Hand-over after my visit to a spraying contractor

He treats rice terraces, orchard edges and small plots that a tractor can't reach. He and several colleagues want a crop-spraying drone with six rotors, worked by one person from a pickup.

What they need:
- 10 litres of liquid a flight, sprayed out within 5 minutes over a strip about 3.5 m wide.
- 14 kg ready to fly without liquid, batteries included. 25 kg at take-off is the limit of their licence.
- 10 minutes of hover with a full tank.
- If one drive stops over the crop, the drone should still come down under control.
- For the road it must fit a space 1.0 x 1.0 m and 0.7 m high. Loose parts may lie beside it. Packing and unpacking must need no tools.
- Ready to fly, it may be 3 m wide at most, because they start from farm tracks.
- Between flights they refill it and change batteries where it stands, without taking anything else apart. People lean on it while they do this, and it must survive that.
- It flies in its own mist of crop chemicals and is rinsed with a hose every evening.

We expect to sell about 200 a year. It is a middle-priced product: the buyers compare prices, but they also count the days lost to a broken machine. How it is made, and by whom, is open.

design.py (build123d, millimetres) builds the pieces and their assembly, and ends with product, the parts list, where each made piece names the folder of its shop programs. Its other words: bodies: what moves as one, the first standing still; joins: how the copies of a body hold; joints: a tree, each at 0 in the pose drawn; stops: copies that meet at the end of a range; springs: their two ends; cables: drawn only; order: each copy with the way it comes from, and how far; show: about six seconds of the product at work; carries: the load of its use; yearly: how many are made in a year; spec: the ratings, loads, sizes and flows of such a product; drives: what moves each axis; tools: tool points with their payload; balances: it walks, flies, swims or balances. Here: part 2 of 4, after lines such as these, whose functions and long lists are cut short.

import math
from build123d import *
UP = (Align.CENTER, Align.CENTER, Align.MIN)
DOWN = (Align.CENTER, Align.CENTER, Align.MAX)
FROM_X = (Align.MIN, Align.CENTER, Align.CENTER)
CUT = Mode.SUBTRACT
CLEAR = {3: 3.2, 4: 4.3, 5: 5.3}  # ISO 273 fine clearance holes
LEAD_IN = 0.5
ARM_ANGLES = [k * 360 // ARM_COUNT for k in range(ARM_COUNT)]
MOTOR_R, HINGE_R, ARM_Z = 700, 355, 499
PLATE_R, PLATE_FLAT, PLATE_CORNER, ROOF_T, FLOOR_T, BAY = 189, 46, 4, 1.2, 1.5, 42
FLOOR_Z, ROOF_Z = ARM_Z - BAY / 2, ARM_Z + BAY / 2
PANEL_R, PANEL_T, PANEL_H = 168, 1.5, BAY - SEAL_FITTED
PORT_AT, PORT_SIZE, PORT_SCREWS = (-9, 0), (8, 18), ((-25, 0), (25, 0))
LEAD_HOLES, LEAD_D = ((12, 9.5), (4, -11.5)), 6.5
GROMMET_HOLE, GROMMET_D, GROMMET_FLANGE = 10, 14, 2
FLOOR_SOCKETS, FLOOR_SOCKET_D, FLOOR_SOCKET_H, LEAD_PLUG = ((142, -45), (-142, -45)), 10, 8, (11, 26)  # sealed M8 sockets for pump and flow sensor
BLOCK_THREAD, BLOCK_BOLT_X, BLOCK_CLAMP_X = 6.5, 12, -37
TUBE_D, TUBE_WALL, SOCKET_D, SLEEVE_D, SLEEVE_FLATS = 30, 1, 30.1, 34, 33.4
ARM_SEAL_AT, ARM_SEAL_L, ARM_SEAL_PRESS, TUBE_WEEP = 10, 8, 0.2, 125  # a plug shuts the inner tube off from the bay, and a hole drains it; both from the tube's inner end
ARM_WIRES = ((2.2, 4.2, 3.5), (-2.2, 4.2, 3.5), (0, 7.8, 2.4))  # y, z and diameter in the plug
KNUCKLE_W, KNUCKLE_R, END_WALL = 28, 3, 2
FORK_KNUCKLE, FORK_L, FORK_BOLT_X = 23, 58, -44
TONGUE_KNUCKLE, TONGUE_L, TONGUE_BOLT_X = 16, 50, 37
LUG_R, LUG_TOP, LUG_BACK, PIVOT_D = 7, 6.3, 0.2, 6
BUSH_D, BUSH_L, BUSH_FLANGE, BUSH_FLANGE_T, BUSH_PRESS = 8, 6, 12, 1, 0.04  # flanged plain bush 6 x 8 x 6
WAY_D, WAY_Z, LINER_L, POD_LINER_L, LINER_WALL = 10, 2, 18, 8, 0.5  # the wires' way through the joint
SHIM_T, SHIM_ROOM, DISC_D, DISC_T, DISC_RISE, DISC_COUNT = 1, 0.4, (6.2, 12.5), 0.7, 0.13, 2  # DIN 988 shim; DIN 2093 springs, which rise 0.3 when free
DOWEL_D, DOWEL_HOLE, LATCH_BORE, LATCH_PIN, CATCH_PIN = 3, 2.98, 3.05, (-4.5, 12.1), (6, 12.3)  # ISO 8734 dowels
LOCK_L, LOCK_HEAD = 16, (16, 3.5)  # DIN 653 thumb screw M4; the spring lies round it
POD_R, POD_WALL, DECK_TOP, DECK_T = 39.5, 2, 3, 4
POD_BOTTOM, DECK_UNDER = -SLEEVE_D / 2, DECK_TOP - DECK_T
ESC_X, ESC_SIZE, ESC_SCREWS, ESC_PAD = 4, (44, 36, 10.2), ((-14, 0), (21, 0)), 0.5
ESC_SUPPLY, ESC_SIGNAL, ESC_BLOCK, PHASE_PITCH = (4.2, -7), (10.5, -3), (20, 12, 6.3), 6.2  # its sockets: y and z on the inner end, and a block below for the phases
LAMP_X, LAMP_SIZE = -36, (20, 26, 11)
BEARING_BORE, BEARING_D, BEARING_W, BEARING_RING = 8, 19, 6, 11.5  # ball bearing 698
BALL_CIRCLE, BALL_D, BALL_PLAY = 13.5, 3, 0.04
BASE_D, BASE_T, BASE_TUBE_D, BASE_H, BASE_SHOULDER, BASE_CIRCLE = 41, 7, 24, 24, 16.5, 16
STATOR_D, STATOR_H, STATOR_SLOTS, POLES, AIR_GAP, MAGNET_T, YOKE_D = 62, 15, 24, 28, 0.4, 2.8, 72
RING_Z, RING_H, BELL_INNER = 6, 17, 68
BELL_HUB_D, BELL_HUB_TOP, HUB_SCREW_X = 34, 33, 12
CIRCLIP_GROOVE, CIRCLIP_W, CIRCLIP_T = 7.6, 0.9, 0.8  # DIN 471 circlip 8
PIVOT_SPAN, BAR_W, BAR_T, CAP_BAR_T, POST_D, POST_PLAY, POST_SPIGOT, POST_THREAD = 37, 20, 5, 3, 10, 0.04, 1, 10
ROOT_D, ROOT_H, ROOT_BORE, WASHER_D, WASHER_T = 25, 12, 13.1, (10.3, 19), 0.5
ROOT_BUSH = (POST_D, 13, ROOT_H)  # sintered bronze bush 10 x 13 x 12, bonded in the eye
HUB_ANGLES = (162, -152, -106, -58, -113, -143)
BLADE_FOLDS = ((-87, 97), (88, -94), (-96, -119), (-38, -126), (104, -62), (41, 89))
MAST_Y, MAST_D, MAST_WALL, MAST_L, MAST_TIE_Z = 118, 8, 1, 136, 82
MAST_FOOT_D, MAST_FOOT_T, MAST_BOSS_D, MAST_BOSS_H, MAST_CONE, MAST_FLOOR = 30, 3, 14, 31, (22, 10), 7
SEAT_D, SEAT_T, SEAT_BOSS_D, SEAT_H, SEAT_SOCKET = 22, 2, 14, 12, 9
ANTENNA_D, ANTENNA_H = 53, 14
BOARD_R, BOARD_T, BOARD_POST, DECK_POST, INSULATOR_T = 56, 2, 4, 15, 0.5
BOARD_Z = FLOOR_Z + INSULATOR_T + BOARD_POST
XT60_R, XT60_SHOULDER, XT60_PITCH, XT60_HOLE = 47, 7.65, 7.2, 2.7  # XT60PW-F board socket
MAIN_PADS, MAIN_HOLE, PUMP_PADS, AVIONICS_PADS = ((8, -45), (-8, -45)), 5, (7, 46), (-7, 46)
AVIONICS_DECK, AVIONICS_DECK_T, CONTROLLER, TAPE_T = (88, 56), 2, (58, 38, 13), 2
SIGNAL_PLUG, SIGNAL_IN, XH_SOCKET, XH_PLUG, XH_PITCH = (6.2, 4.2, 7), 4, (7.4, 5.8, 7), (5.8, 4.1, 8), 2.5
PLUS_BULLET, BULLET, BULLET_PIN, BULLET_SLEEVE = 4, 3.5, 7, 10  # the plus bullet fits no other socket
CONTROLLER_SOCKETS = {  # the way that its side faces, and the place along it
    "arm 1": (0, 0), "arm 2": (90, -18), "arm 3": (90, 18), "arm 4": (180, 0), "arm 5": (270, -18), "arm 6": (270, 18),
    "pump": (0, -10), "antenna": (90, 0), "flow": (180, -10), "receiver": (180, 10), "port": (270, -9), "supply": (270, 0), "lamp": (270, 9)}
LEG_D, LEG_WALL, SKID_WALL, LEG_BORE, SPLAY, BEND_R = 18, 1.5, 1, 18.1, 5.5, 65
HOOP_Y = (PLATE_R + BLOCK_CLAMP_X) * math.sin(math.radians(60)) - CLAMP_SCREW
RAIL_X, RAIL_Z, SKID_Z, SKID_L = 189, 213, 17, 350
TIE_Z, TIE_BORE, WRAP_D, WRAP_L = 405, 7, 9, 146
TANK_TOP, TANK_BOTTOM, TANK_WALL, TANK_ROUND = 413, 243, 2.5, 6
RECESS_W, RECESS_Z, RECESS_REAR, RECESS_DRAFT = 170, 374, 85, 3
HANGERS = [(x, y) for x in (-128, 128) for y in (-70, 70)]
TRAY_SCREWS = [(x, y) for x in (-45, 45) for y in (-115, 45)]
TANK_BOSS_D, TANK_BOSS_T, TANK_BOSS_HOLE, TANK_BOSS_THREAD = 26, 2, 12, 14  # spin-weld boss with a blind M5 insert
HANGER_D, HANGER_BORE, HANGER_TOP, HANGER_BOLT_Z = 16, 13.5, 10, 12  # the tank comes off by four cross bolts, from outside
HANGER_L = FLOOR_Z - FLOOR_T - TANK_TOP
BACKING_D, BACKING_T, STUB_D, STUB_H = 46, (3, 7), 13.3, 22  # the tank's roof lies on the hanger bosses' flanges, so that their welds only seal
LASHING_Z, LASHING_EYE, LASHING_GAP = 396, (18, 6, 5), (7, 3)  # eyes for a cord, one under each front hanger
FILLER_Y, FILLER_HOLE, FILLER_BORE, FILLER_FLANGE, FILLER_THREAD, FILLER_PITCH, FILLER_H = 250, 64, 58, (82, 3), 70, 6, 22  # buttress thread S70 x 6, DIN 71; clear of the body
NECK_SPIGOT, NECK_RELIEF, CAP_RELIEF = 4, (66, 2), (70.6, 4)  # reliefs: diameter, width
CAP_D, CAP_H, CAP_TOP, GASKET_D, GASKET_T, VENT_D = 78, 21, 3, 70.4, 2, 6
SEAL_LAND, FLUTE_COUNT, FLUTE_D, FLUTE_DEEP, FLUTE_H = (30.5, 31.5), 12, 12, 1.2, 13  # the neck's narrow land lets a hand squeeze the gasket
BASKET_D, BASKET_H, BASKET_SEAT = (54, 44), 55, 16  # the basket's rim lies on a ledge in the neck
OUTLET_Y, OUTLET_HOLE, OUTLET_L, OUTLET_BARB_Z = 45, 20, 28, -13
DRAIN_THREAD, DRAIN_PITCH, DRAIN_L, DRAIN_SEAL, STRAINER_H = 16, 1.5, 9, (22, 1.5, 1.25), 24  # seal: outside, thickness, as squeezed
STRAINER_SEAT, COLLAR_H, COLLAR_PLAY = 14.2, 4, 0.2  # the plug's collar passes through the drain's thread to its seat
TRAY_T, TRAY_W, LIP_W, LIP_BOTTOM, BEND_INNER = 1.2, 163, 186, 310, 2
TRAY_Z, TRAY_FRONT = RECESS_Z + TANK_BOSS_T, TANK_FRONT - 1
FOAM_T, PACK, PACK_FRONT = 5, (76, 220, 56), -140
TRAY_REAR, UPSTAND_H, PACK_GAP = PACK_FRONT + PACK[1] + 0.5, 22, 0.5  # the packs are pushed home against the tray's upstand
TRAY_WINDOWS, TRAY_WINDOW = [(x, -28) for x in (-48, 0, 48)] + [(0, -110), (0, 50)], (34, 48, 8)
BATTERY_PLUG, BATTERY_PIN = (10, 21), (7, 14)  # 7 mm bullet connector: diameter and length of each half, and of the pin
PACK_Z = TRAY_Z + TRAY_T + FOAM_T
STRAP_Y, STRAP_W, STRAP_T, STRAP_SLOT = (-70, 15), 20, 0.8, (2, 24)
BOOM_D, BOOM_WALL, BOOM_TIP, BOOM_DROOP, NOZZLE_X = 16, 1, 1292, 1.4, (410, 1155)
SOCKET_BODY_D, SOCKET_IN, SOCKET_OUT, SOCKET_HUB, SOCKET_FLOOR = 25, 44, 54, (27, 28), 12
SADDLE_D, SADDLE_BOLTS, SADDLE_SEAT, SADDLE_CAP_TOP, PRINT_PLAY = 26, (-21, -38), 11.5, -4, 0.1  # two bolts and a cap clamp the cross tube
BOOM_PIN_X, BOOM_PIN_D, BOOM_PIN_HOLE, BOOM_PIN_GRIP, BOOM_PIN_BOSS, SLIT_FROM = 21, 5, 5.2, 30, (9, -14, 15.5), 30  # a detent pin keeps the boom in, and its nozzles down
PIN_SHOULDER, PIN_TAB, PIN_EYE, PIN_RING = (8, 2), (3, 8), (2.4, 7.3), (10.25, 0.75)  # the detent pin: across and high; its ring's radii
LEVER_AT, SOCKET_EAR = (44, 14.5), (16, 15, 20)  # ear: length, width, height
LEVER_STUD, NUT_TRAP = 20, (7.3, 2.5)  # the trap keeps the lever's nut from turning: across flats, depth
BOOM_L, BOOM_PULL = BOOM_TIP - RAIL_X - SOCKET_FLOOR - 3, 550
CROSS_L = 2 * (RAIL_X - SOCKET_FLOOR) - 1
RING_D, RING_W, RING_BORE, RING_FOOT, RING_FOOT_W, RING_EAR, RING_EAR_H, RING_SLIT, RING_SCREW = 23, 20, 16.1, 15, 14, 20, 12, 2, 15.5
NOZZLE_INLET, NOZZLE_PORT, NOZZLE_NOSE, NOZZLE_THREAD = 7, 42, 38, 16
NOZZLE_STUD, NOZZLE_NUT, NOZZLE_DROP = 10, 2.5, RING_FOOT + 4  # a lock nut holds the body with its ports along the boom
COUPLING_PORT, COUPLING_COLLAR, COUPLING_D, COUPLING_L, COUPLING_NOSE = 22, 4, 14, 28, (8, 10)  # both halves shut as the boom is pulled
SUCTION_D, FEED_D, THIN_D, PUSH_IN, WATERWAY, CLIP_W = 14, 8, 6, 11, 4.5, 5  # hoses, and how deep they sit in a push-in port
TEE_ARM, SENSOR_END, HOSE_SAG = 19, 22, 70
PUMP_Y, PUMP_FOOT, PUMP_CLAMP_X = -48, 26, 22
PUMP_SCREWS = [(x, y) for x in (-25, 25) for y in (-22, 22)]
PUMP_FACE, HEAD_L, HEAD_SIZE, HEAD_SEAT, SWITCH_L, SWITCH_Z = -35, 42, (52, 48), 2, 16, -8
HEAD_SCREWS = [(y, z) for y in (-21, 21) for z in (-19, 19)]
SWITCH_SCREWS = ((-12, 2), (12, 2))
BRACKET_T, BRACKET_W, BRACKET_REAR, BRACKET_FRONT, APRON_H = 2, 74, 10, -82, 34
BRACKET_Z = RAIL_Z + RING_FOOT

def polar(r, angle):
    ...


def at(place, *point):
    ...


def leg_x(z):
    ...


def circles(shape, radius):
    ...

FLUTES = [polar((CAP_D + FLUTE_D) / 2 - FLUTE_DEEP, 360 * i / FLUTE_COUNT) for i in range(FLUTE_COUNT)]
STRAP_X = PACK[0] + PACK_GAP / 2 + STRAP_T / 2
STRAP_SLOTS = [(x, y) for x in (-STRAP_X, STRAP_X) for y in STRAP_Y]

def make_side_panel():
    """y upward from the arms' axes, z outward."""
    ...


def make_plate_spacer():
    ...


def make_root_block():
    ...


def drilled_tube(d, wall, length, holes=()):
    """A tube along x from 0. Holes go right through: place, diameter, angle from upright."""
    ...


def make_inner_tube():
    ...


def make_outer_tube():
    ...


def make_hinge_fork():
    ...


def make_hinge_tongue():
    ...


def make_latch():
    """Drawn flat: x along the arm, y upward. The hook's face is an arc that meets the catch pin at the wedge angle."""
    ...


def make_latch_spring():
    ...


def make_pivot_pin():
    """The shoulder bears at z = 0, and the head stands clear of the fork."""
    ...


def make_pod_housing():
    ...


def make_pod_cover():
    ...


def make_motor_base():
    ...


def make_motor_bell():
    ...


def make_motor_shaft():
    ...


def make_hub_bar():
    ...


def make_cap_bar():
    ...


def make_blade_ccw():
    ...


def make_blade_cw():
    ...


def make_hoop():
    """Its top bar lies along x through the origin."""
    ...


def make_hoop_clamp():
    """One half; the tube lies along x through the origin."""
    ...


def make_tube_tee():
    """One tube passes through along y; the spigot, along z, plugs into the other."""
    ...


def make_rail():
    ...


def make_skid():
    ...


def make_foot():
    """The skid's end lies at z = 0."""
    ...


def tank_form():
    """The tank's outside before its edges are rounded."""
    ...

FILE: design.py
def tank_outside():
    with BuildPart() as tank:
        add(tank_form())
        fillet(tank.edges(), TANK_ROUND)
    return tank.part


TANK_BOSSES = [(x, y, RECESS_Z) for x, y in TRAY_SCREWS]
TANK_HOLES = [*[(*p, TANK_BOSS_HOLE) for p in TANK_BOSSES], *[(x, y, TANK_TOP, HANGER_BORE) for x, y in HANGERS],
              (0, FILLER_Y, TANK_TOP, FILLER_HOLE), (0, OUTLET_Y, TANK_BOTTOM, OUTLET_HOLE)]


def make_tank():
    outside = tank_outside()
    room = offset(outside, -TANK_WALL)
    with BuildPart() as tank:
        add(outside)
        add(room, mode=CUT)
        for x, y, z, d in TANK_HOLES:
            with Locations((x, y, z)):
                Cylinder(d / 2, 4 * TANK_WALL, mode=CUT)
    return tank.part


def make_cap_gasket():
    with BuildPart() as gasket:
        Cylinder(GASKET_D / 2, GASKET_T, align=UP)
        Hole(FILLER_BORE / 2)
    return gasket.part


def make_tank_hanger():
    with BuildPart() as hanger:
        Cylinder(HANGER_D / 2, HANGER_L, align=UP)
        Cylinder(HANGER_BORE / 2, HANGER_L - HANGER_TOP, align=UP, mode=CUT)
        chamfer(circles(hanger, HANGER_D / 2) + circles(hanger, HANGER_BORE / 2).sort_by(Axis.Z)[:1], 0.3)
        Hole(2.5)  # M5
        with Locations(Pos(0, 0, HANGER_BOLT_Z) * Rot(90, 0, 0)):
            Hole(CLEAR[4] / 2)
    return hanger.part


def make_hanger_boss():  # it goes in by the filler, and is spin-welded by its stub
    """The tank's top lies at z = 0."""
    with BuildPart() as boss:
        with BuildSketch(Plane.XZ):
            r, rim, under = STUB_D / 2, BACKING_D / 2, -TANK_WALL
            Polygon((0, under - BACKING_T[1]), (r + 2, under - BACKING_T[1]), (rim, under - BACKING_T[0]), (rim, under), (r, under), (r, STUB_H - 1.5), (r - 1.5, STUB_H), (0, STUB_H), align=None)
        revolve(axis=Axis.Z)
        with Locations(Pos(0, 0, HANGER_BOLT_Z) * Rot(90, 0, 0)):
            Hole(CLEAR[4] / 2)
    return boss.part


def bent_sheet(t, width, rear, front, drop):
    """A floor on z = 0 whose front edge is bent down; front is the flap's inner face."""
    with BuildPart() as sheet:
        with BuildSketch(Plane.YZ) as side:
            Polygon((rear, 0), (rear, t), (front - t, t), (front - t, -drop), (front, -drop), (front, 0), align=None)
            fillet(side.vertices().sort_by_distance((front, 0, 0))[0], BEND_INNER)
            fillet(side.vertices().sort_by_distance((front - t, t, 0))[0], BEND_INNER + t)
        extrude(amount=width / 2, both=True)
    return sheet.part


LIP_TOP = BEND_INNER + 1.5


def make_battery_tray():
    with BuildPart() as tray:
        add(bent_sheet(TRAY_T, TRAY_W, TRAY_REAR - BEND_INNER, TRAY_FRONT, TRAY_Z - LIP_BOTTOM))
        with Locations(Pos(0, 0, TRAY_T) * Rot(180, 0, 0)):  # the upstand
            add(bent_sheet(TRAY_T, TRAY_W, 0, -TRAY_REAR, UPSTAND_H))
        with Locations((0, TRAY_FRONT, -LIP_TOP)):
            Box(LIP_W, TRAY_T, TRAY_Z - LIP_BOTTOM - LIP_TOP, align=(Align.CENTER, Align.MAX, Align.MAX))
        fillet(tray.edges().filter_by(Axis.Y).filter_by(lambda e: abs(e.center().X) > LIP_W / 2 - 0.1), 2)
        fillet(tray.edges().filter_by(Axis.Y).group_by(Axis.Z)[-1], 5)
        with BuildSketch():
            with Locations(*TRAY_SCREWS):
                Circle(2.75)
            with Locations(*TRAY_WINDOWS):
                RectangleRounded(*TRAY_WINDOW)
            with Locations(*STRAP_SLOTS):
                SlotOverall(STRAP_SLOT[1], STRAP_SLOT[0], rotation=90)
        extrude(amount=TRAY_T, mode=CUT)
    return tray.part


def make_battery_foam():
    with BuildPart() as foam:
        with BuildSketch():
            with Locations((0, PACK_FRONT + PACK[1] / 2)):
                RectangleRounded(2 * PACK[0] - 4, PACK[1] - 6, 6)
            with Locations(*TRAY_SCREWS):
                Circle(6, mode=CUT)
        extrude(amount=FOAM_T)
    return foam.part


# ---------------------------------------------------------------- boom and pump

BOOM_AXIS = Rot(0, BOOM_DROOP, 0)


def make_boom_socket():
    """The rail passes through along y; the cross tube lies in the saddle toward -x, and the boom plugs in from +x."""
    with BuildPart() as socket:
        Cylinder(SOCKET_HUB[0] / 2, SOCKET_HUB[1], rotation=(90, 0, 0))
        with Locations(Plane.YZ):
            Cylinder(SADDLE_D / 2, SOCKET_IN, align=DOWN)
        with Locations(BOOM_AXIS * Plane.YZ.location):
            Cylinder(SOCKET_BODY_D / 2, SOCKET_OUT, align=UP)
        with Locations(BOOM_AXIS * Pos(LEVER_AT[0], 0, 0)):
            Box(*SOCKET_EAR, align=UP)
        fillet(socket.edges().filter_by(Axis.Y).group_by(Axis.Z)[-1], 4)
        with Locations(BOOM_AXIS * Pos(BOOM_PIN_X, BOOM_PIN_BOSS[1], 0) * Rot(-90, 0, 0)):
            Cylinder(BOOM_PIN_BOSS[0] / 2, BOOM_PIN_BOSS[2] - BOOM_PIN_BOSS[1], align=UP)
            Hole(BOOM_PIN_HOLE / 2)
        with Locations(BOOM_AXIS * Plane.YZ.offset(SOCKET_FLOOR).location):
            Cylinder(BOOM_D / 2 + PRINT_PLAY, SOCKET_OUT, align=UP, mode=CUT)
        chamfer(circles(socket, BOOM_D / 2 + PRINT_PLAY).sort_by(Axis.X)[-1], 0.8)
        with Locations(BOOM_AXIS * Pos(SLIT_FROM, 0, 0)):
            Box(SOCKET_OUT, 1.5, 2 * SOCKET_BODY_D, align=(Align.MIN, Align.CENTER, Align.MIN), mode=CUT)
        with Locations(BOOM_AXIS * Pos(LEVER_AT[0], 0, LEVER_AT[1]) * Rot(90, 0, 0)):
            Hole(2.25)
        with BuildSketch(Plane(BOOM_AXIS * Pos(LEVER_AT[0], SOCKET_EAR[1] / 2, LEVER_AT[1]) * Rot(90, 0, 0))):
            RegularPolygon(NUT_TRAP[0] / 2, 6, major_radius=False)
        extrude(amount=NUT_TRAP[1], mode=CUT)
        with BuildSketch(Plane.YZ.offset(-SOCKET_FLOOR)):  # saddle, open below for its cap, and the seat of its bolts
            with Locations((0, -BOOM_D / 2 - PRINT_PLAY)):
                SlotCenterToCenter(BOOM_D, BOOM_D + 2 * PRINT_PLAY, rotation=90)
            with Locations((0, SADDLE_SEAT)):
                Rectangle(SADDLE_D, SADDLE_D, align=(Align.CENTER, Align.MIN))
        extrude(amount=-SOCKET_IN, mode=CUT)
        Cylinder(LEG_D / 2 + 0.15, 2 * SOCKET_HUB[1], rotation=(90, 0, 0), mode=CUT)
        with Locations(*[(x, 0) for x in SADDLE_BOLTS]):
            Hole(2.25)
        Hole(1.7)
        with Locations(Rot(0, 0, 0), Rot(180, 0, 0)):  # flat seats for the rail's bolt
            with Locations((0, 0, SOCKET_HUB[0] / 2 - 0.8)):
                Cylinder(4, 2, align=UP, mode=CUT)
    return socket.part


def make_saddle_cap():
    """It is drawn in its socket."""
    with BuildPart() as cap:
        with BuildSketch(Plane.YZ.offset(-SOCKET_FLOOR - 0.5)):
            with Locations((0, -SADDLE_SEAT)):
                Rectangle(BOOM_D - 2 * PRINT_PLAY, SADDLE_SEAT + SADDLE_CAP_TOP, align=(Align.CENTER, Align.MIN))
            Circle(BOOM_D / 2, mode=CUT)
        extrude(amount=SOCKET_FLOOR + 0.5 - SOCKET_IN)
        with Locations(*[(x, 0) for x in SADDLE_BOLTS]):
            Hole(2.25)
    return cap.part


CROSS_TUBE = (BOOM_D, BOOM_WALL, CROSS_L, [(CROSS_L / 2 + s * (RAIL_X + x), CLEAR[4], 0) for s in (-1, 1) for x in SADDLE_BOLTS])
BOOM_TUBE = (BOOM_D, BOOM_WALL, BOOM_L, [(BOOM_PIN_X - SOCKET_FLOOR, BOOM_PIN_HOLE, 90)])


def make_cross_tube():
    return drilled_tube(*CROSS_TUBE)


def make_boom_tube():
    return drilled_tube(*BOOM_TUBE)


def make_tube_clamp():
    """A pinch collar along x with an M5 foot below, for a nozzle or the pump."""
    with BuildPart() as clamp:
        with BuildSketch(Plane.YZ) as end:
            Circle(RING_D / 2)
            Rectangle(RING_FOOT_W, RING_FOOT, align=(Align.CENTER, Align.MAX))
            Rectangle(RING_EAR, RING_EAR_H, align=(Align.MAX, Align.CENTER))
            fillet(end.vertices().filter_by(lambda v: abs(Vector(v).length - RING_D / 2) < 0.01 and (v.X < 0 or v.Y < -1)), 2.6)
            Circle(RING_BORE / 2, mode=CUT)
        extrude(amount=RING_W / 2, both=True)
        chamfer(circles(clamp, RING_BORE / 2), LEAD_IN)
        Box(RING_W, RING_EAR, RING_SLIT, align=(Align.CENTER, Align.MAX, Align.CENTER), mode=CUT)
        Cylinder(2.5, RING_FOOT, align=DOWN, mode=CUT)
        with Locations((0, -RING_SCREW, 0)):
            Cylinder(CLEAR[3] / 2, RING_EAR_H, align=UP, mode=CUT)
            Cylinder(1.5, RING_EAR_H / 2, align=DOWN, mode=CUT)
    return clamp.part


BRACKET_HOLES = [*[(x, 0, 5.5) for x in (-PUMP_CLAMP_X, PUMP_CLAMP_X)], *[(x, PUMP_Y + y, 3.4) for x, y in PUMP_SCREWS]]


def make_pump_bracket():
    with BuildPart() as bracket:
        add(bent_sheet(BRACKET_T, BRACKET_W, BRACKET_REAR, BRACKET_FRONT, APRON_H))
        fillet(bracket.edges().filter_by(Axis.Y).group_by(Axis.Z)[0] + bracket.edges().filter_by(Axis.Z).group_by(Axis.Y)[-1], 4)
        for x, y, d in BRACKET_HOLES:
            with Locations((x, y)):
                Hole(d / 2)
    return bracket.part


# ---------------------------------------------------------------- bought: fasteners

def make_screw(kind, d, length):
    """ISO 4762 cap, ISO 7380 button or ISO 10642 countersunk screw."""
    across, high, key = {"cap": {3: (5.5, 3, 2.5), 4: (7, 4, 3), 5: (8.5, 5, 4)}, "button": {3: (5.7, 1.65, 2), 4: (7.6, 2.2, 2.5), 5: (9.5, 2.75, 3)},
                         "sunk": {3: (6.72, 1.86, 2), 4: (8.96, 2.48, 2.5)}}[kind][d]
    with BuildPart() as screw:
        Cylinder(d / 2, length, align=DOWN)
        if kind == "sunk":
            Cone(d / 2, across / 2, high, align=DOWN)
        else:
            Cylinder(across / 2, high, align=UP)
            fillet(screw.edges().sort_by(Axis.Z)[-1], 0.3 if kind == "cap" else 0.85 * high)
        with BuildSketch(Plane.XY.offset(0 if kind == "sunk" else high)):
            RegularPolygon(key / 2, 6, major_radius=False)
        extrude(amount=-0.55 * high, mode=CUT)
    return screw.part


def make_set_screw():
    with BuildPart() as screw:
        Cylinder(1.5, 3, align=DOWN)
        with BuildSketch():
            RegularPolygon(0.75, 6, major_radius=False)
        extrude(amount=-1.2, mode=CUT)
    return screw.part


def make_nut(d, flats, body, high):
    with BuildPart() as nut:
        with BuildSketch():
            RegularPolygon(flats / 2, 6, major_radius=False)
        extrude(amount=body)
        Cylinder(0.46 * flats, high, align=UP)
        Hole(d / 2)
    return nut.part


def make_lock_nut(d):
    """ISO 10511."""
    return make_nut(d, *{3: (5.5, 2.4, 4), 4: (7, 3.2, 5), 6: (10, 5.2, 7)}[d])


def make_lock_screw():
    """Its tip lies at z = 0."""
    with BuildPart() as screw:
        Cylinder(2, LOCK_L, align=UP)
        with Locations((0, 0, LOCK_L)):
            Cylinder(LOCK_HEAD[0] / 2, LOCK_HEAD[1], align=UP)
        chamfer(circles(screw, LOCK_HEAD[0] / 2) + circles(screw, 2).sort_by(Axis.Z)[:1], 0.4)
    return screw.part


def make_disc_spring():
    with BuildPart() as disc:
        with BuildSketch(Plane.XZ):
            bore, rim = DISC_D[0] / 2, DISC_D[1] / 2
            Polygon((bore, DISC_RISE), (rim, 0), (rim, DISC_T), (bore, DISC_RISE + DISC_T), align=None)
        revolve(axis=Axis.Z)
    return disc.part


def make_ring(bore, outside, high):
    """Washers, spacers and bushes."""
    with BuildPart() as ring:
        Cylinder(outside / 2, high, align=UP)
        Hole(bore / 2)
    return ring.part


def make_bearing_outer_ring():
    """With its seals, and its balls as one ring."""
    with BuildPart() as ring:
        add(make_ring(BEARING_RING + 0.1, BEARING_D, BEARING_W))
        with Locations((0, 0, BEARING_W / 2)):
            Torus(BALL_CIRCLE / 2, BALL_D / 2)
    return ring.part


def make_bearing_inner_ring():
    with BuildPart() as ring:
        add(make_ring(BEARING_BORE, BEARING_RING, BEARING_W))
        with Locations((0, 0, BEARING_W / 2)):
            Torus(BALL_CIRCLE / 2, (BALL_D + BALL_PLAY) / 2, mode=CUT)
    return ring.part


def make_wave_washer(diameters, t, high):
    rise = (high - t) / 2
    rims = [Edge.make_spline([(*polar(d / 2, a), rise + rise * math.cos(math.radians(3 * a))) for a in range(0, 360, 10)], periodic=True) for d in diameters]
    with BuildPart() as washer:
        extrude(Face.make_surface_from_curves(*rims), t, dir=(0, 0, 1))
    return washer.part


def make_wire_liner(length):
    """The flange bears at z = 0."""
    with BuildPart() as liner:
        Cylinder(WAY_D / 2 + 1, 1, align=UP)
        Cylinder(WAY_D / 2 - 0.05, length, align=DOWN)
        Hole(WAY_D / 2 - LINER_WALL)
    return liner.part


def make_arm_seal():
    """It lies along x from 0, as squeezed round the arm's wires."""
    with BuildPart() as seal:
        with BuildSketch(Plane.YZ):
            Circle(TUBE_D / 2 - TUBE_WALL + ARM_SEAL_PRESS / 2)
            for y, z, d in ARM_WIRES:
                with Locations((y, z)):
                    Circle(d / 2, mode=CUT)
        extrude(amount=ARM_SEAL_L)
    return seal.part


def make_dowel():
    with BuildPart() as dowel:
        Cylinder(DOWEL_D / 2, KNUCKLE_W, align=UP)
        chamfer(circles(dowel, DOWEL_D / 2), 0.3)
    return dowel.part


def make_circlip():
    with BuildPart() as clip:
        add(make_ring(CIRCLIP_GROOVE, 11.2, CIRCLIP_T))
        Box(11.2, 1.8, 2 * CIRCLIP_T, align=FROM_X, mode=CUT)
    return clip.part


def make_pivot_bush():
    """The flange bears at z = 0."""
    with BuildPart() as bush:
        Cylinder(BUSH_FLANGE / 2, BUSH_FLANGE_T, align=UP)
        Cylinder((BUSH_D + BUSH_PRESS) / 2, BUSH_L - BUSH_FLANGE_T, align=DOWN)
        chamfer(circles(bush, (BUSH_D + BUSH_PRESS) / 2).sort_by(Axis.Z)[0], 0.3)
        Hole(PIVOT_D / 2 + 0.01)
    return bush.part


def make_tank_boss():
    """Its flange is welded on the tank at z = 0."""
    with BuildPart() as boss:
        Cylinder(TANK_BOSS_D / 2, TANK_BOSS_T, align=UP)
        Cylinder(TANK_BOSS_HOLE / 2 - 0.1, TANK_BOSS_THREAD, align=DOWN)
        with Locations((0, 0, TANK_BOSS_T)):
            Cylinder(2.5, TANK_BOSS_THREAD, align=DOWN, mode=CUT)
    return boss.part


def make_grommet(bore):
    """The panel lies on z = 0."""
    with BuildPart() as grommet:
        with Locations((0, 0, -GROMMET_FLANGE / 2), (0, 0, PANEL_T + GROMMET_FLANGE / 2)):
            Cylinder(GROMMET_D / 2, GROMMET_FLANGE)
        fillet(circles(grommet, GROMMET_D / 2), 0.8)
        Cylinder(GROMMET_HOLE / 2, PANEL_T, align=UP)
        Hole(bore / 2)
        fillet(circles(grommet, bore / 2), 0.4)
    return grommet.part


def make_lead_tie():
    """A cable tie drawn tight round a main lead, with its head toward +x."""
    with BuildPart() as tie:
        Cylinder(LEAD_D / 2 + 1.2, 3.6, align=DOWN)
        with Locations((LEAD_D / 2, 0, 0)):
            Box(4.6, 6.4, 6.2, align=(Align.MIN, Align.CENTER, Align.MAX))
        Hole(LEAD_D / 2)
    return tie.part


def make_lashing_eye():
    with BuildPart() as eye:
        Box(*LASHING_EYE, align=UP)
        fillet(eye.edges().filter_by(Axis.Y).group_by(Axis.Z)[-1], 2)
        Box(LASHING_GAP[0], LASHING_EYE[1], LASHING_GAP[1], align=UP, mode=CUT)
    return eye.part


def make_vent_valve():
    """It is buttoned into the cap, whose ceiling lies at z = 0; the bill points into the tank."""
    with BuildPart() as valve:
        with BuildSketch(Plane.XZ):
            r = VENT_D / 2
            Polygon((1, CAP_TOP + 1), (r + 2, CAP_TOP + 1), (r + 2, CAP_TOP), (r, CAP_TOP), (r, 0), (r + 1, 0), (r + 1, -0.8), (1.5, -7), (0.7, -7), (1, -2), align=None)
        revolve(axis=Axis.Z)
    return valve.part


def make_boom_plug():
    with BuildPart() as plug:
        Cylinder(BOOM_D / 2, 3, align=UP)
        fillet(plug.edges().sort_by(Axis.Z)[-1], 1.2)
        Cylinder(BOOM_D / 2 - BOOM_WALL - 1.2, 11, align=DOWN)
        with Locations(*[(0, 0, -2.4 * i) for i in (1, 2, 3, 4)]):  # ribs, which bend in the tube
            Cylinder(BOOM_D / 2 - BOOM_WALL + 0.15, 0.9, align=UP)
        Cylinder(BOOM_D / 2 - BOOM_WALL - 2.4, 11, align=DOWN, mode=CUT)
    return plug.part


def make_clamping_lever():
    """It bears at z = 0, with its handle toward +x."""
    with BuildPart() as lever:
        Cylinder(4.5, 12, align=UP)
        with BuildSketch(Plane.XY.offset(7)):
            with BuildLine():
                Polyline((0, 3.5), (20, 2), (20, -2), (0, -3.5), close=True)
            make_face()
            with Locations((20, 0)):
                Circle(2.8)
        extrude(amount=5)
        Cylinder(2, LEVER_STUD, align=DOWN)
    return lever.part


def make_boom_pin():
    """A detent pin. Its shoulder bears at z = 0, and a sprung ball stands out past its grip."""
    r = BOOM_PIN_D / 2
    with BuildPart() as pin:
        Cylinder(r, PIN_SHOULDER[1] + PIN_TAB[1], align=UP)
        fillet(pin.edges().sort_by(Axis.Z)[-1], 0.8)
        with Locations(*[(side * (PIN_TAB[0] / 2 + BOOM_PIN_D), 0, PIN_SHOULDER[1]) for side in (1, -1)]):
            Box(2 * BOOM_PIN_D, 2 * BOOM_PIN_D, PIN_TAB[1], align=UP, mode=CUT)
        with Locations(Pos(0, 0, PIN_EYE[1]) * Rot(0, 90, 0)):
            Cylinder(PIN_EYE[0] / 2, 2 * BOOM_PIN_D, mode=CUT)
        Cylinder(PIN_SHOULDER[0] / 2, PIN_SHOULDER[1], align=UP)
        chamfer(circles(pin, PIN_SHOULDER[0] / 2), 0.3)
        Cylinder(r, BOOM_PIN_GRIP + 6, align=DOWN)
        chamfer(pin.edges().sort_by(Axis.Z)[0], 0.75)
        with Locations((r - 0.55, 0, -BOOM_PIN_GRIP - 1)):
            Sphere(1)
    return pin.part


def make_pin_ring():
    """It is drawn in the pin's eye."""
    with BuildPart() as ring:
        with Locations(Pos(0, 0, PIN_EYE[1] + PIN_RING[0]) * Rot(90, 0, 0)):
            Torus(*PIN_RING)
    return ring.part


def tie_eye(d, bore):
    return (d + bore) / 2 + 1


def make_tie(d, bore, wide):
    """A cable tie round a tube, with its eye for a cable toward +x."""
    with BuildPart() as tie:
        Cylinder(d / 2 + 1.2, wide)
        with Locations((tie_eye(d, bore), 0, 0)):
            Cylinder(bore / 2 + 1.2, wide)
            Hole(bore / 2)
        Hole(d / 2)
    return tie.part


# ---------------------------------------------------------------- bought: motor, electrics, liquid

TOOTH_R = (BASE_D / 2 + 0.7, STATOR_D / 2 - 1.6)


def make_stator_stack():
    with BuildPart() as stack:
        with BuildSketch():
            Circle(STATOR_D / 2)
            Circle(TOOTH_R[1] + 0.2, mode=CUT)
            with PolarLocations(STATOR_D / 2, STATOR_SLOTS, 180 / STATOR_SLOTS):
                Rectangle(4, 1.8, mode=CUT)
            with PolarLocations(sum(TOOTH_R) / 2, STATOR_SLOTS):
                Rectangle(TOOTH_R[1] - TOOTH_R[0] + 2, 2.4)
            Circle(BASE_D / 2)
            Circle(BASE_TUBE_D / 2, mode=CUT)
        extrude(amount=STATOR_H)
    return stack.part


def make_stator_coils():
    with BuildPart() as coils:
        with BuildSketch(Plane.YZ.offset(TOOTH_R[0])):
            with Locations((0, STATOR_H / 2)):
                SlotOverall(STATOR_H + 5, 5.2, rotation=90)
                Rectangle(2.4, STATOR_H, mode=CUT)
        coil = extrude(amount=TOOTH_R[1] - TOOTH_R[0], mode=Mode.PRIVATE)
        with PolarLocations(0, STATOR_SLOTS):
            add(coil)
        with Locations((0, 0, -3)):  # the ring of links between the coils
            add(make_ring(2 * TOOTH_R[0] + 3, 2 * TOOTH_R[1] - 2, 1.5))
    return coils.part


def make_magnet_ring():
    with BuildPart() as ring:
        with BuildSketch():
            Circle(YOKE_D / 2)
            Circle(STATOR_D / 2 + AIR_GAP + MAGNET_T, mode=CUT)
            with PolarLocations(STATOR_D / 2 + AIR_GAP, POLES):
                Rectangle(MAGNET_T + 0.4, 5.6, align=(Align.MIN, Align.CENTER))
        extrude(amount=RING_H)
    return ring.part


def make_module(length, width, high, corner=2):
    """A bought unit in a plain case."""
    with BuildPart() as module:
        with BuildSketch():
            RectangleRounded(length, width, corner)
        extrude(amount=high)
        fillet(module.edges().group_by(Axis.Z)[-1], min(corner / 2, high / 3))
    return module.part


ESC_END = Pos(ESC_X - ESC_SIZE[0] / 2, 0, 0)
INBOARD = Rot(0, 0, 180) * Plane.YZ.location
PLUS_PORT, MINUS_PORT = (ESC_END * Pos(0, side * ESC_SUPPLY[0], ESC_SUPPLY[1]) * INBOARD for side in (1, -1))
PULSE_PORT, LAMP_PORT = (ESC_END * Pos(0, side * ESC_SIGNAL[0], ESC_SIGNAL[1]) * INBOARD for side in (-1, 1))
PHASE_PORTS = [Pos(i * PHASE_PITCH, ESC_BLOCK[1] / 2, -ESC_SIZE[2] - ESC_BLOCK[2] / 2) * Rot(-90, 0, 0) for i in (-1, 0, 1)]
CONTROLLER_PORTS = {name: Rot(0, 0, a) * Pos(CONTROLLER[a % 180 // 90] / 2, s, CONTROLLER[2] / 2) * Plane.YZ.location for name, (a, s) in CONTROLLER_SOCKETS.items()}


def make_signal_plug():
    """It leaves its socket at z = 0; a rib keys it."""
    with BuildPart() as plug:
        with BuildSketch(Plane.XY.offset(-SIGNAL_IN)):
            Rectangle(*SIGNAL_PLUG[:2])
            with Locations((0, -SIGNAL_PLUG[1] / 2)):
                Rectangle(1.2, 1.2)
        extrude(amount=SIGNAL_PLUG[2])
    return plug.part


def make_bullet(d):
    """It leaves its socket at z = 0."""
    with BuildPart() as bullet:
        Cylinder(d / 2, BULLET_PIN, align=DOWN)
        Cylinder(d / 2 + 0.75, BULLET_SLEEVE, align=UP)
    return bullet.part


def make_board_plug():
    """Its socket stands on z = 0."""
    with BuildPart() as plug:
        with Locations((0, 0, 1.5)):
            Box(*XH_PLUG, align=UP)
        chamfer(plug.edges().filter_by(Axis.Z).group_by(Axis.Y)[0], 0.8)
    return plug.part


def make_board_socket():
    with BuildPart() as socket:
        Box(*XH_SOCKET, align=UP)
        add(make_board_plug(), mode=CUT)
    return socket.part

def make_floor_socket():
    """Its flange seals under the plate, at z = 0."""
    with BuildPart() as socket:
        Cylinder(FLOOR_SOCKET_D / 2, FLOOR_SOCKET_H, align=UP)
        Cylinder(7, 3, align=DOWN)
        Cylinder(4, 9, align=DOWN)
    return socket.part


def make_lead_plug():
    """It is drawn on its socket."""
    with BuildPart() as plug:
        with Locations((0, 0, -3)):
            Cylinder(LEAD_PLUG[0] / 2, LEAD_PLUG[1], align=DOWN)
            Cylinder(4, 7, align=DOWN, mode=CUT)
        chamfer(circles(plug, LEAD_PLUG[0] / 2).sort_by(Axis.Z)[0], 2)
    return plug.part


def make_flight_controller():
    with BuildPart() as controller:
        add(make_module(*CONTROLLER, 4))
        with Locations(*CONTROLLER_PORTS.values()):
            add(make_signal_plug(), mode=CUT)
    return controller.part


def make_speed_controller():
    """Its heat plate lies on z = 0, and the potted board and capacitor hang below."""
    length, width, high = ESC_SIZE
    with BuildPart() as esc:
        with BuildSketch():
            with Locations((ESC_X, 0)):
                RectangleRounded(length, width, 4)
        extrude(amount=-high)
        with Locations(Pos(ESC_X, -11.5, 3 - high) * Rot(0, 90, 0)):
            Cylinder(4.5, 22)
        with Locations((0, 0, -high)):
            Box(*ESC_BLOCK, align=DOWN)
        with Locations(*ESC_SCREWS):
            Hole(CLEAR[3] / 2)
        for ports, plug in (([PLUS_PORT], make_bullet(PLUS_BULLET)), ([MINUS_PORT, *PHASE_PORTS], make_bullet(BULLET)), ([PULSE_PORT, LAMP_PORT], make_signal_plug())):
            with Locations(*ports):
                add(plug, mode=CUT)
    return esc.part


def make_thermal_pad():
    with BuildPart() as pad:
        with BuildSketch():
            with Locations((ESC_X, 0)):
                RectangleRounded(*ESC_SIZE[:2], 4)
            with Locations(*ESC_SCREWS):
                Circle(2, mode=CUT)
        extrude(amount=ESC_PAD)
    return pad.part


def make_antenna():
    with BuildPart() as antenna:
        with BuildSketch(Plane.XZ):
            with BuildLine():
                r = ANTENNA_D / 2
                Polyline((0, ANTENNA_H), (0, 0), (SEAT_D / 2 + 2, 0), (r, 4), (r, 6.5))
                Spline((r, 6.5), (0, ANTENNA_H), tangents=((-1, 0.9), (-1, 0)))
            make_face()
        revolve(axis=Axis.Z)
    return antenna.part


def make_xt60_socket(grip=0):
    """Its nose points to +x from the shoulder at x = 0; the bevelled side, toward -y, is minus."""
    with BuildPart() as socket:
        Box(8, 15.5, 8.2, align=(Align.MAX, Align.CENTER, Align.MIN))
        with Locations((0, 0, 4.1)):
            Box(7.7, 13.6 - grip, 6.2 - grip, align=FROM_X)
        chamfer(socket.edges().filter_by(Axis.X).filter_by(lambda e: e.center().X > 0 and e.center().Y < 0), 2)
    return socket.part


def make_xt60_plug():
    with BuildPart() as plug:
        Box(16, 15.5, 8.2, align=(Align.MIN, Align.CENTER, Align.MIN))
        chamfer(plug.edges().filter_by(Axis.X).group_by(Axis.Y)[0], 2.2)
        add(make_xt60_socket(0.06), mode=CUT)
    return plug.part


def make_service_port():
    """It lies behind the front panel, in the panel's coordinates."""
    with BuildPart() as port:
        with BuildSketch():
            SlotOverall(58, 7)
            with Locations(PORT_AT):
                RectangleRounded(PORT_SIZE[0] + 2, PORT_SIZE[1] + 2, 2)
        extrude(amount=-6)
        with BuildSketch():
            with Locations(PORT_AT):
                RectangleRounded(PORT_SIZE[0] - 0.6, PORT_SIZE[1] - 0.6, 1.8)
                RectangleRounded(PORT_SIZE[0] - 3, PORT_SIZE[1] - 3, 1, mode=CUT)
        extrude(amount=PANEL_T + 0.5)
        with Locations(*PORT_SCREWS):
            Hole(1.5)
    return port.part


def make_battery_pack():
    """The middle of its front lies at the origin."""
    with BuildPart() as pack:
        Box(*PACK, align=(Align.CENTER, Align.MIN, Align.CENTER))
        fillet(pack.edges(), 7)
    return pack.part


def make_battery_plug():
    """It meets its socket at z = 0."""
    with BuildPart() as plug:
        Cylinder(BATTERY_PLUG[0] / 2, BATTERY_PLUG[1], align=UP)
        chamfer(plug.edges().sort_by(Axis.Z)[-1], 1)
        Cylinder(BATTERY_PIN[0] / 2, BATTERY_PIN[1], align=DOWN)
    return plug.part


def make_battery_socket():
    with BuildPart() as socket:
        Cylinder(BATTERY_PLUG[0] / 2, BATTERY_PLUG[1], align=DOWN)
        chamfer(socket.edges().sort_by(Axis.Z)[0], 1)
        Cylinder(BATTERY_PIN[0] / 2, BATTERY_PIN[1] + 0.5, align=DOWN, mode=CUT)
    return socket.part


def make_battery_strap():
    with BuildPart() as strap:
        with BuildSketch(Plane.XZ):
            bottom, top = TRAY_Z - STRAP_T / 2, PACK_Z + PACK[2] + STRAP_T / 2
            for grow, mode in ((STRAP_T / 2, Mode.ADD), (-STRAP_T / 2, CUT)):
                with Locations((0, (bottom + top) / 2)):
                    loop = Rectangle(2 * (STRAP_X + grow), top - bottom + 2 * grow, mode=Mode.PRIVATE)
                add(loop.faces()[0].fillet_2d(7.4 + grow, loop.vertices().group_by(Axis.Y)[-1]), mode=mode)
        extrude(amount=STRAP_W / 2, both=True)
    return strap.part


def barb(d, length, way):
    """A hose tail up from each location, with its waterway."""
    Cylinder(d / 2, length, align=UP)
    with Locations((0, 0, length - 6)):
        Cone(0.53 * d, d / 2, 6, align=UP)
    Cylinder(way / 2, length, align=UP, mode=CUT)


def push_in_port(hose, length):
    """A socket for a hose, up from each location, with its waterway."""
    Cylinder(hose / 2 + 2, length, align=UP)
    with Locations((0, 0, length)):
        Cylinder(hose / 2 - 0.1, PUSH_IN, align=DOWN, mode=CUT)
    Cylinder(WATERWAY / 2, length, align=UP, mode=CUT)


def make_hose(d, wall, *points):
    """Its first and last span are straight, where it sits in or on a fitting."""
    points = [Vector(p) for p in points]
    start, end = points[1] - points[0], points[-1] - points[-2]
    with BuildPart() as hose:
        with BuildLine() as run:
            Line(*points[:2])
            Spline(*points[1:-1], tangents=(start, end), tangent_scalars=(1, 1))
            Line(*points[-2:])
        with BuildSketch(Plane(points[0], z_dir=start)):
            Circle(d / 2)
            Circle(d / 2 - wall, mode=CUT)
        sweep(path=run.line)
    return hose.part


def make_filler_neck():  # spin-welded into the tank
    with BuildPart() as neck:
        with BuildSketch(Plane.XZ):
            r, (flange, t), spigot, ledge = FILLER_THREAD / 2, FILLER_FLANGE, FILLER_HOLE / 2 - 0.1, BASKET_D[0] / 2 + 0.3
            root, run_out = NECK_RELIEF[0] / 2, t + NECK_RELIEF[1]
            Polygon((FILLER_BORE / 2, -NECK_SPIGOT), (spigot - LEAD_IN, -NECK_SPIGOT), (spigot, LEAD_IN - NECK_SPIGOT), (spigot, 0), (flange / 2, 0), (flange / 2, t),
                    (root, t), (root, run_out), (r, run_out), (r, FILLER_H - 2.5), (SEAL_LAND[1], FILLER_H), (SEAL_LAND[0], FILLER_H), (FILLER_BORE / 2, FILLER_H - 1),
                    (FILLER_BORE / 2, BASKET_SEAT), (ledge, BASKET_SEAT), (ledge, BASKET_SEAT - 2), (FILLER_BORE / 2, BASKET_SEAT - 4), align=None)
        revolve(axis=Axis.Z)
    return neck.part


def make_filler_cap():
    """Its ceiling lies at z = 0."""
    with BuildPart() as cap:
        with BuildSketch(Plane.XZ):
            r, rim = FILLER_THREAD / 2, CAP_TOP - CAP_H
            Polygon((VENT_D / 2, 0), (CAP_RELIEF[0] / 2, 0), (CAP_RELIEF[0] / 2, -CAP_RELIEF[1]), (r, -CAP_RELIEF[1]), (r, rim), (CAP_D / 2 - LEAD_IN, rim), (CAP_D / 2, rim + LEAD_IN),
                    (CAP_D / 2, CAP_TOP - 1.5), (CAP_D / 2 - 1.5, CAP_TOP), (VENT_D / 2, CAP_TOP), align=None)
        revolve(axis=Axis.Z)
        with Locations(*[(x, y, CAP_TOP) for x, y in FLUTES]):
            Cylinder(FLUTE_D / 2, FLUTE_H, align=DOWN, mode=CUT)
    return cap.part


def make_filler_basket():  # its mesh is drawn as slots
    """Its rim rests at z = 0."""
    with BuildPart() as basket:
        with BuildSketch(Plane.XZ):
            top, bottom, rim = BASKET_D[0] / 2, BASKET_D[1] / 2, FILLER_BORE / 2 - 0.3
            Polygon((0, -BASKET_H), (bottom, -BASKET_H), (top, 0), (rim, 0), (rim, 2), (top - 1.2, 2), (top - 1.2, 0), (bottom - 1.2, 1.2 - BASKET_H), (0, 1.2 - BASKET_H), align=None)
        revolve(axis=Axis.Z)
        with Locations((0, 0, 3 - BASKET_H)):
            with PolarLocations(0, 6, angular_range=180):
                Box(FILLER_BORE, 4, BASKET_H - 9, align=UP, mode=CUT)
    return basket.part


def make_tank_outlet():
    """Its flange is welded under the keel at z = 0, and it ends flush with the tank's floor."""
    with BuildPart() as outlet:
        Cylinder(16, 3, align=DOWN)
        Cylinder(DRAIN_SEAL[0] / 2, OUTLET_L, align=DOWN)
        Cylinder(OUTLET_HOLE / 2 - 0.1, TANK_WALL, align=UP)
        with Locations(Pos(0, 0, OUTLET_BARB_Z) * Rot(0, 90, 0)):
            barb(10.5, 28, 7)
        Hole(STRAINER_SEAT / 2)
        with Locations((0, 0, -COLLAR_H)):
            Cylinder(DRAIN_THREAD / 2, OUTLET_L, align=DOWN, mode=CUT)
        chamfer(circles(outlet, STRAINER_SEAT / 2).sort_by(Axis.Z)[0], 0.6)
    return outlet.part


def make_drain_plug():  # its mesh is drawn as slots
    """It is drawn in its outlet. It carries the strainer: unscrewed by hand, it brings that out and drains the tank."""
    seat = -OUTLET_L - DRAIN_SEAL[2]
    with BuildPart() as plug:
        with Locations((0, 0, seat)):
            Cylinder(13, 8, align=DOWN)
            with PolarLocations(15, 8):  # flutes for the grip
                Cylinder(3, 8, align=DOWN, mode=CUT)
            Cylinder(DRAIN_THREAD / 2, DRAIN_L, align=UP)
            Cylinder(6.5, STRAINER_H - seat, align=UP)
        Cylinder((STRAINER_SEAT - COLLAR_PLAY) / 2, COLLAR_H, align=DOWN)  # its collar shuts the way past the mesh
        with Locations((0, 0, seat + DRAIN_L)):
            Cylinder(5, STRAINER_H - seat - DRAIN_L - 2, align=UP, mode=CUT)
        with Locations((0, 0, OUTLET_BARB_Z)):
            with PolarLocations(0, 2, angular_range=180):
                Box(DRAIN_THREAD, 5.5, 11, mode=CUT)
        with Locations((0, 0, TANK_WALL)):
            with PolarLocations(0, 4, angular_range=180):
                Box(DRAIN_THREAD, 2, 17, align=UP, mode=CUT)
    return plug.part


def make_pump_motor():
    with BuildPart() as motor:
        Cylinder(23, 70, rotation=(0, 90, 0))
        fillet(circles(motor, 23).sort_by(Axis.X)[-1], 4)
        with Locations((0, 0, PUMP_FOOT)):
            Box(62, 54, 5, align=DOWN)
        with BuildSketch(Plane.YZ.offset(PUMP_FACE)):
            RectangleRounded(*HEAD_SIZE, 8)
        extrude(amount=6)
        with Locations(Plane.YZ.offset(PUMP_FACE)):
            Cylinder(16.2, 58, align=UP, mode=CUT)
            with Locations(*HEAD_SCREWS):
                Cylinder(1.5, 6, align=UP, mode=CUT)
        with Locations(*[(x, y, PUMP_FOOT) for x, y in PUMP_SCREWS]):
            Cylinder(1.5, 5, align=DOWN, mode=CUT)
    return motor.part


def make_pump_rotor():
    with BuildPart() as rotor:
        with Locations(Plane.YZ.offset(PUMP_FACE)):
            Cylinder(16, 57.8, align=UP)
            Cylinder(4, 14, align=DOWN)
            with Locations((1.5, 0, -5)):  # the eccentric
                Cylinder(8, 7, align=DOWN)
    return rotor.part


PUMP_INLET, PUMP_OUTLET = (-60, -46, -12), (-62, 8, -25)


def make_pump_head():
    with BuildPart() as head:
        with BuildSketch(Plane.YZ.offset(PUMP_FACE)):
            RectangleRounded(*HEAD_SIZE, 8)
        extrude(amount=-HEAD_L)
        with Locations(Plane.YZ.offset(PUMP_FACE)):
            Cylinder(10, 14.2, align=DOWN, mode=CUT)
        x, y, z = PUMP_INLET
        with Locations(Pos(x, 0, z) * Rot(90, 0, 0)):
            Cylinder(7.5, 7 - y, align=UP)
        with Locations(Pos(PUMP_INLET) * Rot(0, 90, 0)):
            barb(10.5, 24, 7)
        with Locations(Pos(PUMP_OUTLET) * Pos(0, 0, 13) * Rot(180, 0, 0)):
            barb(6.5, 26, 4.5)
        with Locations(Pos(x, PUMP_OUTLET[1] + 3, z) * Rot(90, 0, 0)):
            Cylinder(4, PUMP_OUTLET[1] + 6 - y, align=UP, mode=CUT)
        with Locations(Plane.YZ.offset(PUMP_FACE - HEAD_L)):
            with Locations(*HEAD_SCREWS):
                Cylinder(CLEAR[3] / 2, HEAD_L, align=UP, mode=CUT)
                Cylinder(3, HEAD_SEAT, align=UP, mode=CUT)
            with Locations(*SWITCH_SCREWS):
                Cylinder(1.5, 8, align=UP, mode=CUT)
    return head.part


def make_pump_switch():
    with BuildPart() as switch:
        with BuildSketch(Plane.YZ.offset(PUMP_FACE - HEAD_L)):
            with Locations((0, SWITCH_Z)):
                RectangleRounded(34, 30, 6)
            with Locations(*SWITCH_SCREWS):
                Circle(CLEAR[3] / 2, mode=CUT)
        extrude(amount=-SWITCH_L)
        with Locations(Plane.YZ.offset(PUMP_FACE - HEAD_L - SWITCH_L)):
            with Locations((0, SWITCH_Z)):
                Cylinder(6, 4, align=DOWN)
            with Locations(*SWITCH_SCREWS):
                Cylinder(3, HEAD_SEAT, align=UP, mode=CUT)
    return switch.part


def make_nozzle_body(*ports):
    """It hangs by its stud from z = 0; the anti-drip valve points to -x, where the liquid comes from. A port is its hose and its length."""
    with BuildPart() as body:
        Cylinder(2.5, NOZZLE_STUD, align=UP)
        Cylinder(9.5, NOZZLE_NOSE, align=DOWN)
        Cylinder(NOZZLE_THREAD / 2, NOZZLE_NOSE + 10, align=DOWN)
        with Locations(Pos(0, 0, -12) * Rot(0, -125, 0)):
            Cylinder(8, 30, align=UP)
            with Locations((0, 0, 26)):
                Cylinder(12.5, 15, align=UP)
                Cylinder(8, 23, align=UP)
        for port, angle in zip(ports, (-90, 90)):
            with Locations(Pos(0, 0, -NOZZLE_INLET) * Rot(0, angle, 0)):
                push_in_port(*port)
        if len(ports) == 1:
            with Locations(Pos(5, 0, -NOZZLE_INLET) * Rot(0, 90, 0)):
                Cylinder(5.5, 10, align=UP)
        with Locations((0, 0, 2.5 - NOZZLE_INLET)):
            Cylinder(3, 2 * NOZZLE_NOSE, align=DOWN, mode=CUT)
    return body.part


def make_nozzle_tip():
    with BuildPart() as tip:
        with BuildSketch(Plane.XZ):
            Polygon((NOZZLE_THREAD / 2, 0), (12, 0), (12, -13), (9, -20), (4, -26), (0.6, -26), (0.6, -23), (3, -20), (3, -10), (NOZZLE_THREAD / 2, -10), align=None)
        revolve(axis=Axis.Z)
        with PolarLocations(12, 8):  # grip ribs
            Box(2.4, 2.4, 12, align=DOWN)
    return tip.part


def make_coupling_insert():
    """Its stem sits in the nozzle's push-in port, below z = 0."""
    with BuildPart() as insert:
        Cylinder(FEED_D / 2 - 0.09, PUSH_IN, align=DOWN)
        Cylinder(COUPLING_D / 2 - 1, COUPLING_COLLAR, align=UP)
        Cylinder(COUPLING_NOSE[0] / 2, COUPLING_COLLAR + COUPLING_NOSE[1], align=UP)
        Hole(WATERWAY / 2)
    return insert.part


def make_coupling_body():
    """Its mouth lies at z = 0; a thumb latch in it holds the insert."""
    with BuildPart() as body:
        Cylinder(COUPLING_D / 2, COUPLING_L - PUSH_IN, align=UP)
        with Locations((0, COUPLING_D / 2, 1)):
            Box(7, 4, 6, align=UP)
        push_in_port(FEED_D, COUPLING_L)
        Cylinder(COUPLING_NOSE[0] / 2, COUPLING_NOSE[1], align=UP, mode=CUT)
    return body.part


def make_hose_tee():
    with BuildPart() as tee:
        with Locations(Rot(0, 90, 0), Rot(0, -90, 0), Rot(180, 0, 0)):
            push_in_port(FEED_D, TEE_ARM)
    return tee.part


def make_flow_sensor():
    with BuildPart() as sensor:
        Cylinder(10, 18)
        with Locations(Rot(0, 0, 0), Rot(180, 0, 0)):
            push_in_port(FEED_D, SENSOR_END)
    return sensor.part


# ---------------------------------------------------------------- places

ARMS = [Pos(0, 0, ARM_Z) * Rot(0, 0, a) for a in ARM_ANGLES]
BLOCKS, HINGES, PODS = ([a * Pos(r, 0, 0) for a in ARMS] for r in (PLATE_R, HINGE_R, MOTOR_R))
MOTORS = [p * Pos(0, 0, DECK_TOP) for p in PODS]
ROTORS = [m * Rot(0, 0, hub - arm) for m, hub, arm in zip(MOTORS, HUB_ANGLES, ARM_ANGLES)]
HUBS = [r * Pos(0, 0, BELL_HUB_TOP) for r in ROTORS]
POSTS = [h * Rot(0, 0, a) * Pos(PIVOT_SPAN, 0, BAR_T) for h in HUBS for a in (0, 180)]
BLADES = [p * Pos(0, 0, WASHER_T + ROOT_H / 2) * Rot(0, 0, BLADE_FOLDS[i // 2][i % 2]) for i, p in enumerate(POSTS)]
PANELS = [a * Pos(0, -PANEL_R, 0) * Rot(90, 0, 0) for a in ARMS]  # the first is the front one, the last carries the receiver, the rear one takes the antenna's lead
FLIP, FRONT, BACK = Rot(180, 0, 0), Rot(90, 0, 0), Rot(-90, 0, 0)  # they turn +z down, to -y and to +y
SIDES = [Rot(0, 0, 0), Rot(0, 0, 180)]  # right, left
LEAN = Rot(0, -SPLAY, 0)
RAIL_TEES = [s * Pos(RAIL_X, y, RAIL_Z) * LEAN * turn for s in SIDES for y, turn in ((-HOOP_Y, BACK * Rot(0, 0, 180)), (HOOP_Y, FRONT))]
SKID_TEES = [s * Pos(leg_x(SKID_Z), y, SKID_Z) * LEAN * turn for s in SIDES for y, turn in ((-HOOP_Y, Rot(0, 0, 180)), (HOOP_Y, Rot(0, 0, 0)))]
SOCKETS = [s * Pos(RAIL_X, 0, RAIL_Z) for s in SIDES]
BOOMS = [s * BOOM_AXIS for s in SOCKETS]
NOZZLES = [b * Pos(x - RAIL_X, 0, 0) for x in NOZZLE_X for b in BOOMS]  # inner right and left, outer right and left
TUBE_CLAMPS = [*[n * s for n, s in zip(NOZZLES, 2 * SIDES)], *[Pos(x, 0, RAIL_Z) * FLIP for x in (-PUMP_CLAMP_X, PUMP_CLAMP_X)]]
LEVERS = [b * Pos(LEVER_AT[0], 0, LEVER_AT[1]) for b in BOOMS]
BOOM_PINS = [b * Pos(BOOM_PIN_X, BOOM_PIN_BOSS[1], 0) * FRONT for b in BOOMS]
INSERTS = [n * Pos(-COUPLING_PORT, 0, -NOZZLE_DROP - NOZZLE_INLET) * Rot(0, -90, 0) for n in NOZZLES[:2]]
COUPLINGS = [i * Pos(0, 0, COUPLING_COLLAR) for i in INSERTS]
PUMP = Pos(0, PUMP_Y, BRACKET_Z - PUMP_FOOT)
MAST = Pos(0, MAST_Y, ROOF_Z + ROOF_T)
SEAT = MAST * Pos(0, 0, MAST_FLOOR + MAST_L - SEAT_SOCKET)
DECK_Z = BOARD_Z + BOARD_T + DECK_POST
CONTROLLER_Z = DECK_Z + AVIONICS_DECK_T + TAPE_T
SIGNAL_Z = CONTROLLER_Z + CONTROLLER[2] / 2
XT60S = [Rot(0, 0, a) * Pos(XT60_R, 0, BOARD_Z + BOARD_T) for a in ARM_ANGLES]
CAP = Pos(0, FILLER_Y, TANK_TOP + FILLER_H + 0.8 * GASKET_T)
OUTLET = Pos(0, OUTLET_Y, TANK_BOTTOM)
HANGER_BOLTS = [Pos(x, y, TANK_TOP + HANGER_BOLT_Z) * (BACK if y > 0 else FRONT) for x, y in HANGERS]
# Each pack has a socket on plus and a plug on minus, so the craft's leads fit one way only.
BATTERY_PLUGS = [Pos(12, -194, 444), Pos(1, -194, 444) * FLIP, Pos(0, -161, 428) * Rot(0, 90, 0)]  # plus, minus, series link
CROSS_BOLTS = [*[b * Pos(BLOCK_BOLT_X, 0, 0) for b in BLOCKS], *[h * Pos(x, 0, 0) for x in (FORK_BOLT_X, TONGUE_BOLT_X) for h in HINGES]]
LINERS = [h * Pos(way_x * (knuckle + END_WALL), 0, WAY_Z) * Rot(0, way_x * 90, 0) for way_x, knuckle in ((-1, FORK_KNUCKLE), (1, TONGUE_KNUCKLE)) for h in HINGES]
TIES = [Pos(leg_x(TIE_Z), -HOOP_Y, TIE_Z) * LEAN * Rot(0, 0, -110),
        *[Pos(-leg_x(TIE_Z), -HOOP_Y, TIE_Z) * Rot(0, SPLAY, 0) * Pos(0, 0, -z) * Rot(0, 0, -30) for z in (0, WRAP_L + 5)]]
EYES = [t * Pos(tie_eye(LEG_D, TIE_BORE), 0, 0) for t in TIES]
MAST_TIE = MAST * Pos(0, 0, MAST_TIE_Z) * Rot(0, 0, 90)
UNDER_FLOOR = [Pos(x, y, FLOOR_Z - FLOOR_T) for x, y in FLOOR_SOCKETS]
BOARD_SOCKETS = [Pos(x, y, BOARD_Z + BOARD_T) for x, y in (PUMP_PADS, AVIONICS_PADS)]
CONTROLLER_PLUGS = {name: Pos(0, 0, CONTROLLER_Z) * port for name, port in CONTROLLER_PORTS.items()}
ESC = Pos(0, 0, DECK_UNDER - ESC_PAD)
HOSE_TEE = Pos(85, 20, 180)
FLOW_SENSOR = Pos(-14, 20, 104) * Rot(0, 130, 0)
CHARGE_PLUG = Pos(-24, -168, 332) * Rot(0, 130, 0)
BALANCE_PLUGS = [Pos(-68, -160, 395) * Rot(0, 135, 0), Pos(90, -162, 318) * Rot(0, 140, 0)]

# Hoses: tank - pump - flow sensor - tee - couplings - inner nozzles - outer nozzles
BARBS = [OUTLET * Pos(13, 0, OUTLET_BARB_Z) * Rot(0, 90, 0), PUMP * Pos(PUMP_INLET) * Pos(9, 0, 0) * Rot(0, 90, 0), PUMP * Pos(PUMP_OUTLET) * FLIP]  # where a hose ends
on_barb = lambda place: [at(place, 0, 0, z) for z in (0, 17)]
in_port = lambda place, mouth: [at(place, 0, 0, z) for z in (mouth - PUSH_IN, mouth + 3)]
nozzle_port = lambda place, side: in_port(place * Pos(0, 0, -NOZZLE_DROP - NOZZLE_INLET) * Rot(0, side * 90, 0), NOZZLE_PORT)
SUCTION_HOSE = (SUCTION_D, 2, *on_barb(BARBS[0]), (58, 39, 223), (80, 7, 194), (63, -45, 181), (14, -94, 186), *on_barb(BARBS[1])[::-1])
PUMP_HOSE = (FEED_D, 1, *on_barb(BARBS[2]), (-64, -33, 141), (-66, -13, 131), (-55, 10, 131), *in_port(FLOW_SENSOR * FLIP, SENSOR_END)[::-1])
SENSOR_HOSE = (FEED_D, 1, *in_port(FLOW_SENSOR, SENSOR_END), (45, 20, 84), (78, 20, 120), *in_port(HOSE_TEE * FLIP, TEE_ARM)[::-1])
LEFT_HOSE = (FEED_D, 1, *in_port(HOSE_TEE * Rot(0, -90, 0), TEE_ARM), (0, 22, 174), (-80, 25, 144), (-172, 22, 104), (-232, 18, 116), (-296, 7, 161), *in_port(COUPLINGS[1], COUPLING_L)[::-1])
RIGHT_HOSE = (FEED_D, 1, *in_port(HOSE_TEE * Rot(0, 90, 0), TEE_ARM), (195, 36, 190), (236, 55, 230), (258, 47, 256), (294, -6, 241), (306, -15, 207), (318, -9, 194), *in_port(COUPLINGS[0], COUPLING_L)[::-1])
BOOM_HOSE = (THIN_D, 1, *nozzle_port(Pos(NOZZLE_X[0] - RAIL_X, 0, 0), 1), (sum(NOZZLE_X) / 2 - RAIL_X, 0, -34), *nozzle_port(Pos(NOZZLE_X[1] - RAIL_X, 0, 0), -1)[::-1])

if __name__ == "__main__":
    block, inner_tube, outer_tube, fork, tongue, latch = make_root_block(), make_inner_tube(), make_outer_tube(), make_hinge_fork(), make_hinge_tongue(), make_latch()
    spring, pivot_pin, bush, dowel, spacer, panel = make_latch_spring(), make_pivot_pin(), make_pivot_bush(), make_dowel(), make_plate_spacer(), make_side_panel()
    pod, cover, base, bell, shaft = make_pod_housing(), make_pod_cover(), make_motor_base(), make_motor_bell(), make_motor_shaft()
    stack, coils, magnets, esc, pad, lamp = make_stator_stack(), make_stator_coils(), make_magnet_ring(), make_speed_controller(), make_thermal_pad(), make_module(*LAMP_SIZE)
    outer_ring, inner_ring = make_bearing_outer_ring(), make_bearing_inner_ring()
    hub_bar, cap_bar, blade_cw, blade_ccw, blade_bush = make_hub_bar(), make_cap_bar(), make_blade_cw(), make_blade_ccw(), make_ring(*ROOT_BUSH)
    hoop, hoop_clamp, tee, rail, skid, foot = make_hoop(), make_hoop_clamp(), make_tube_tee(), make_rail(), make_skid(), make_foot()
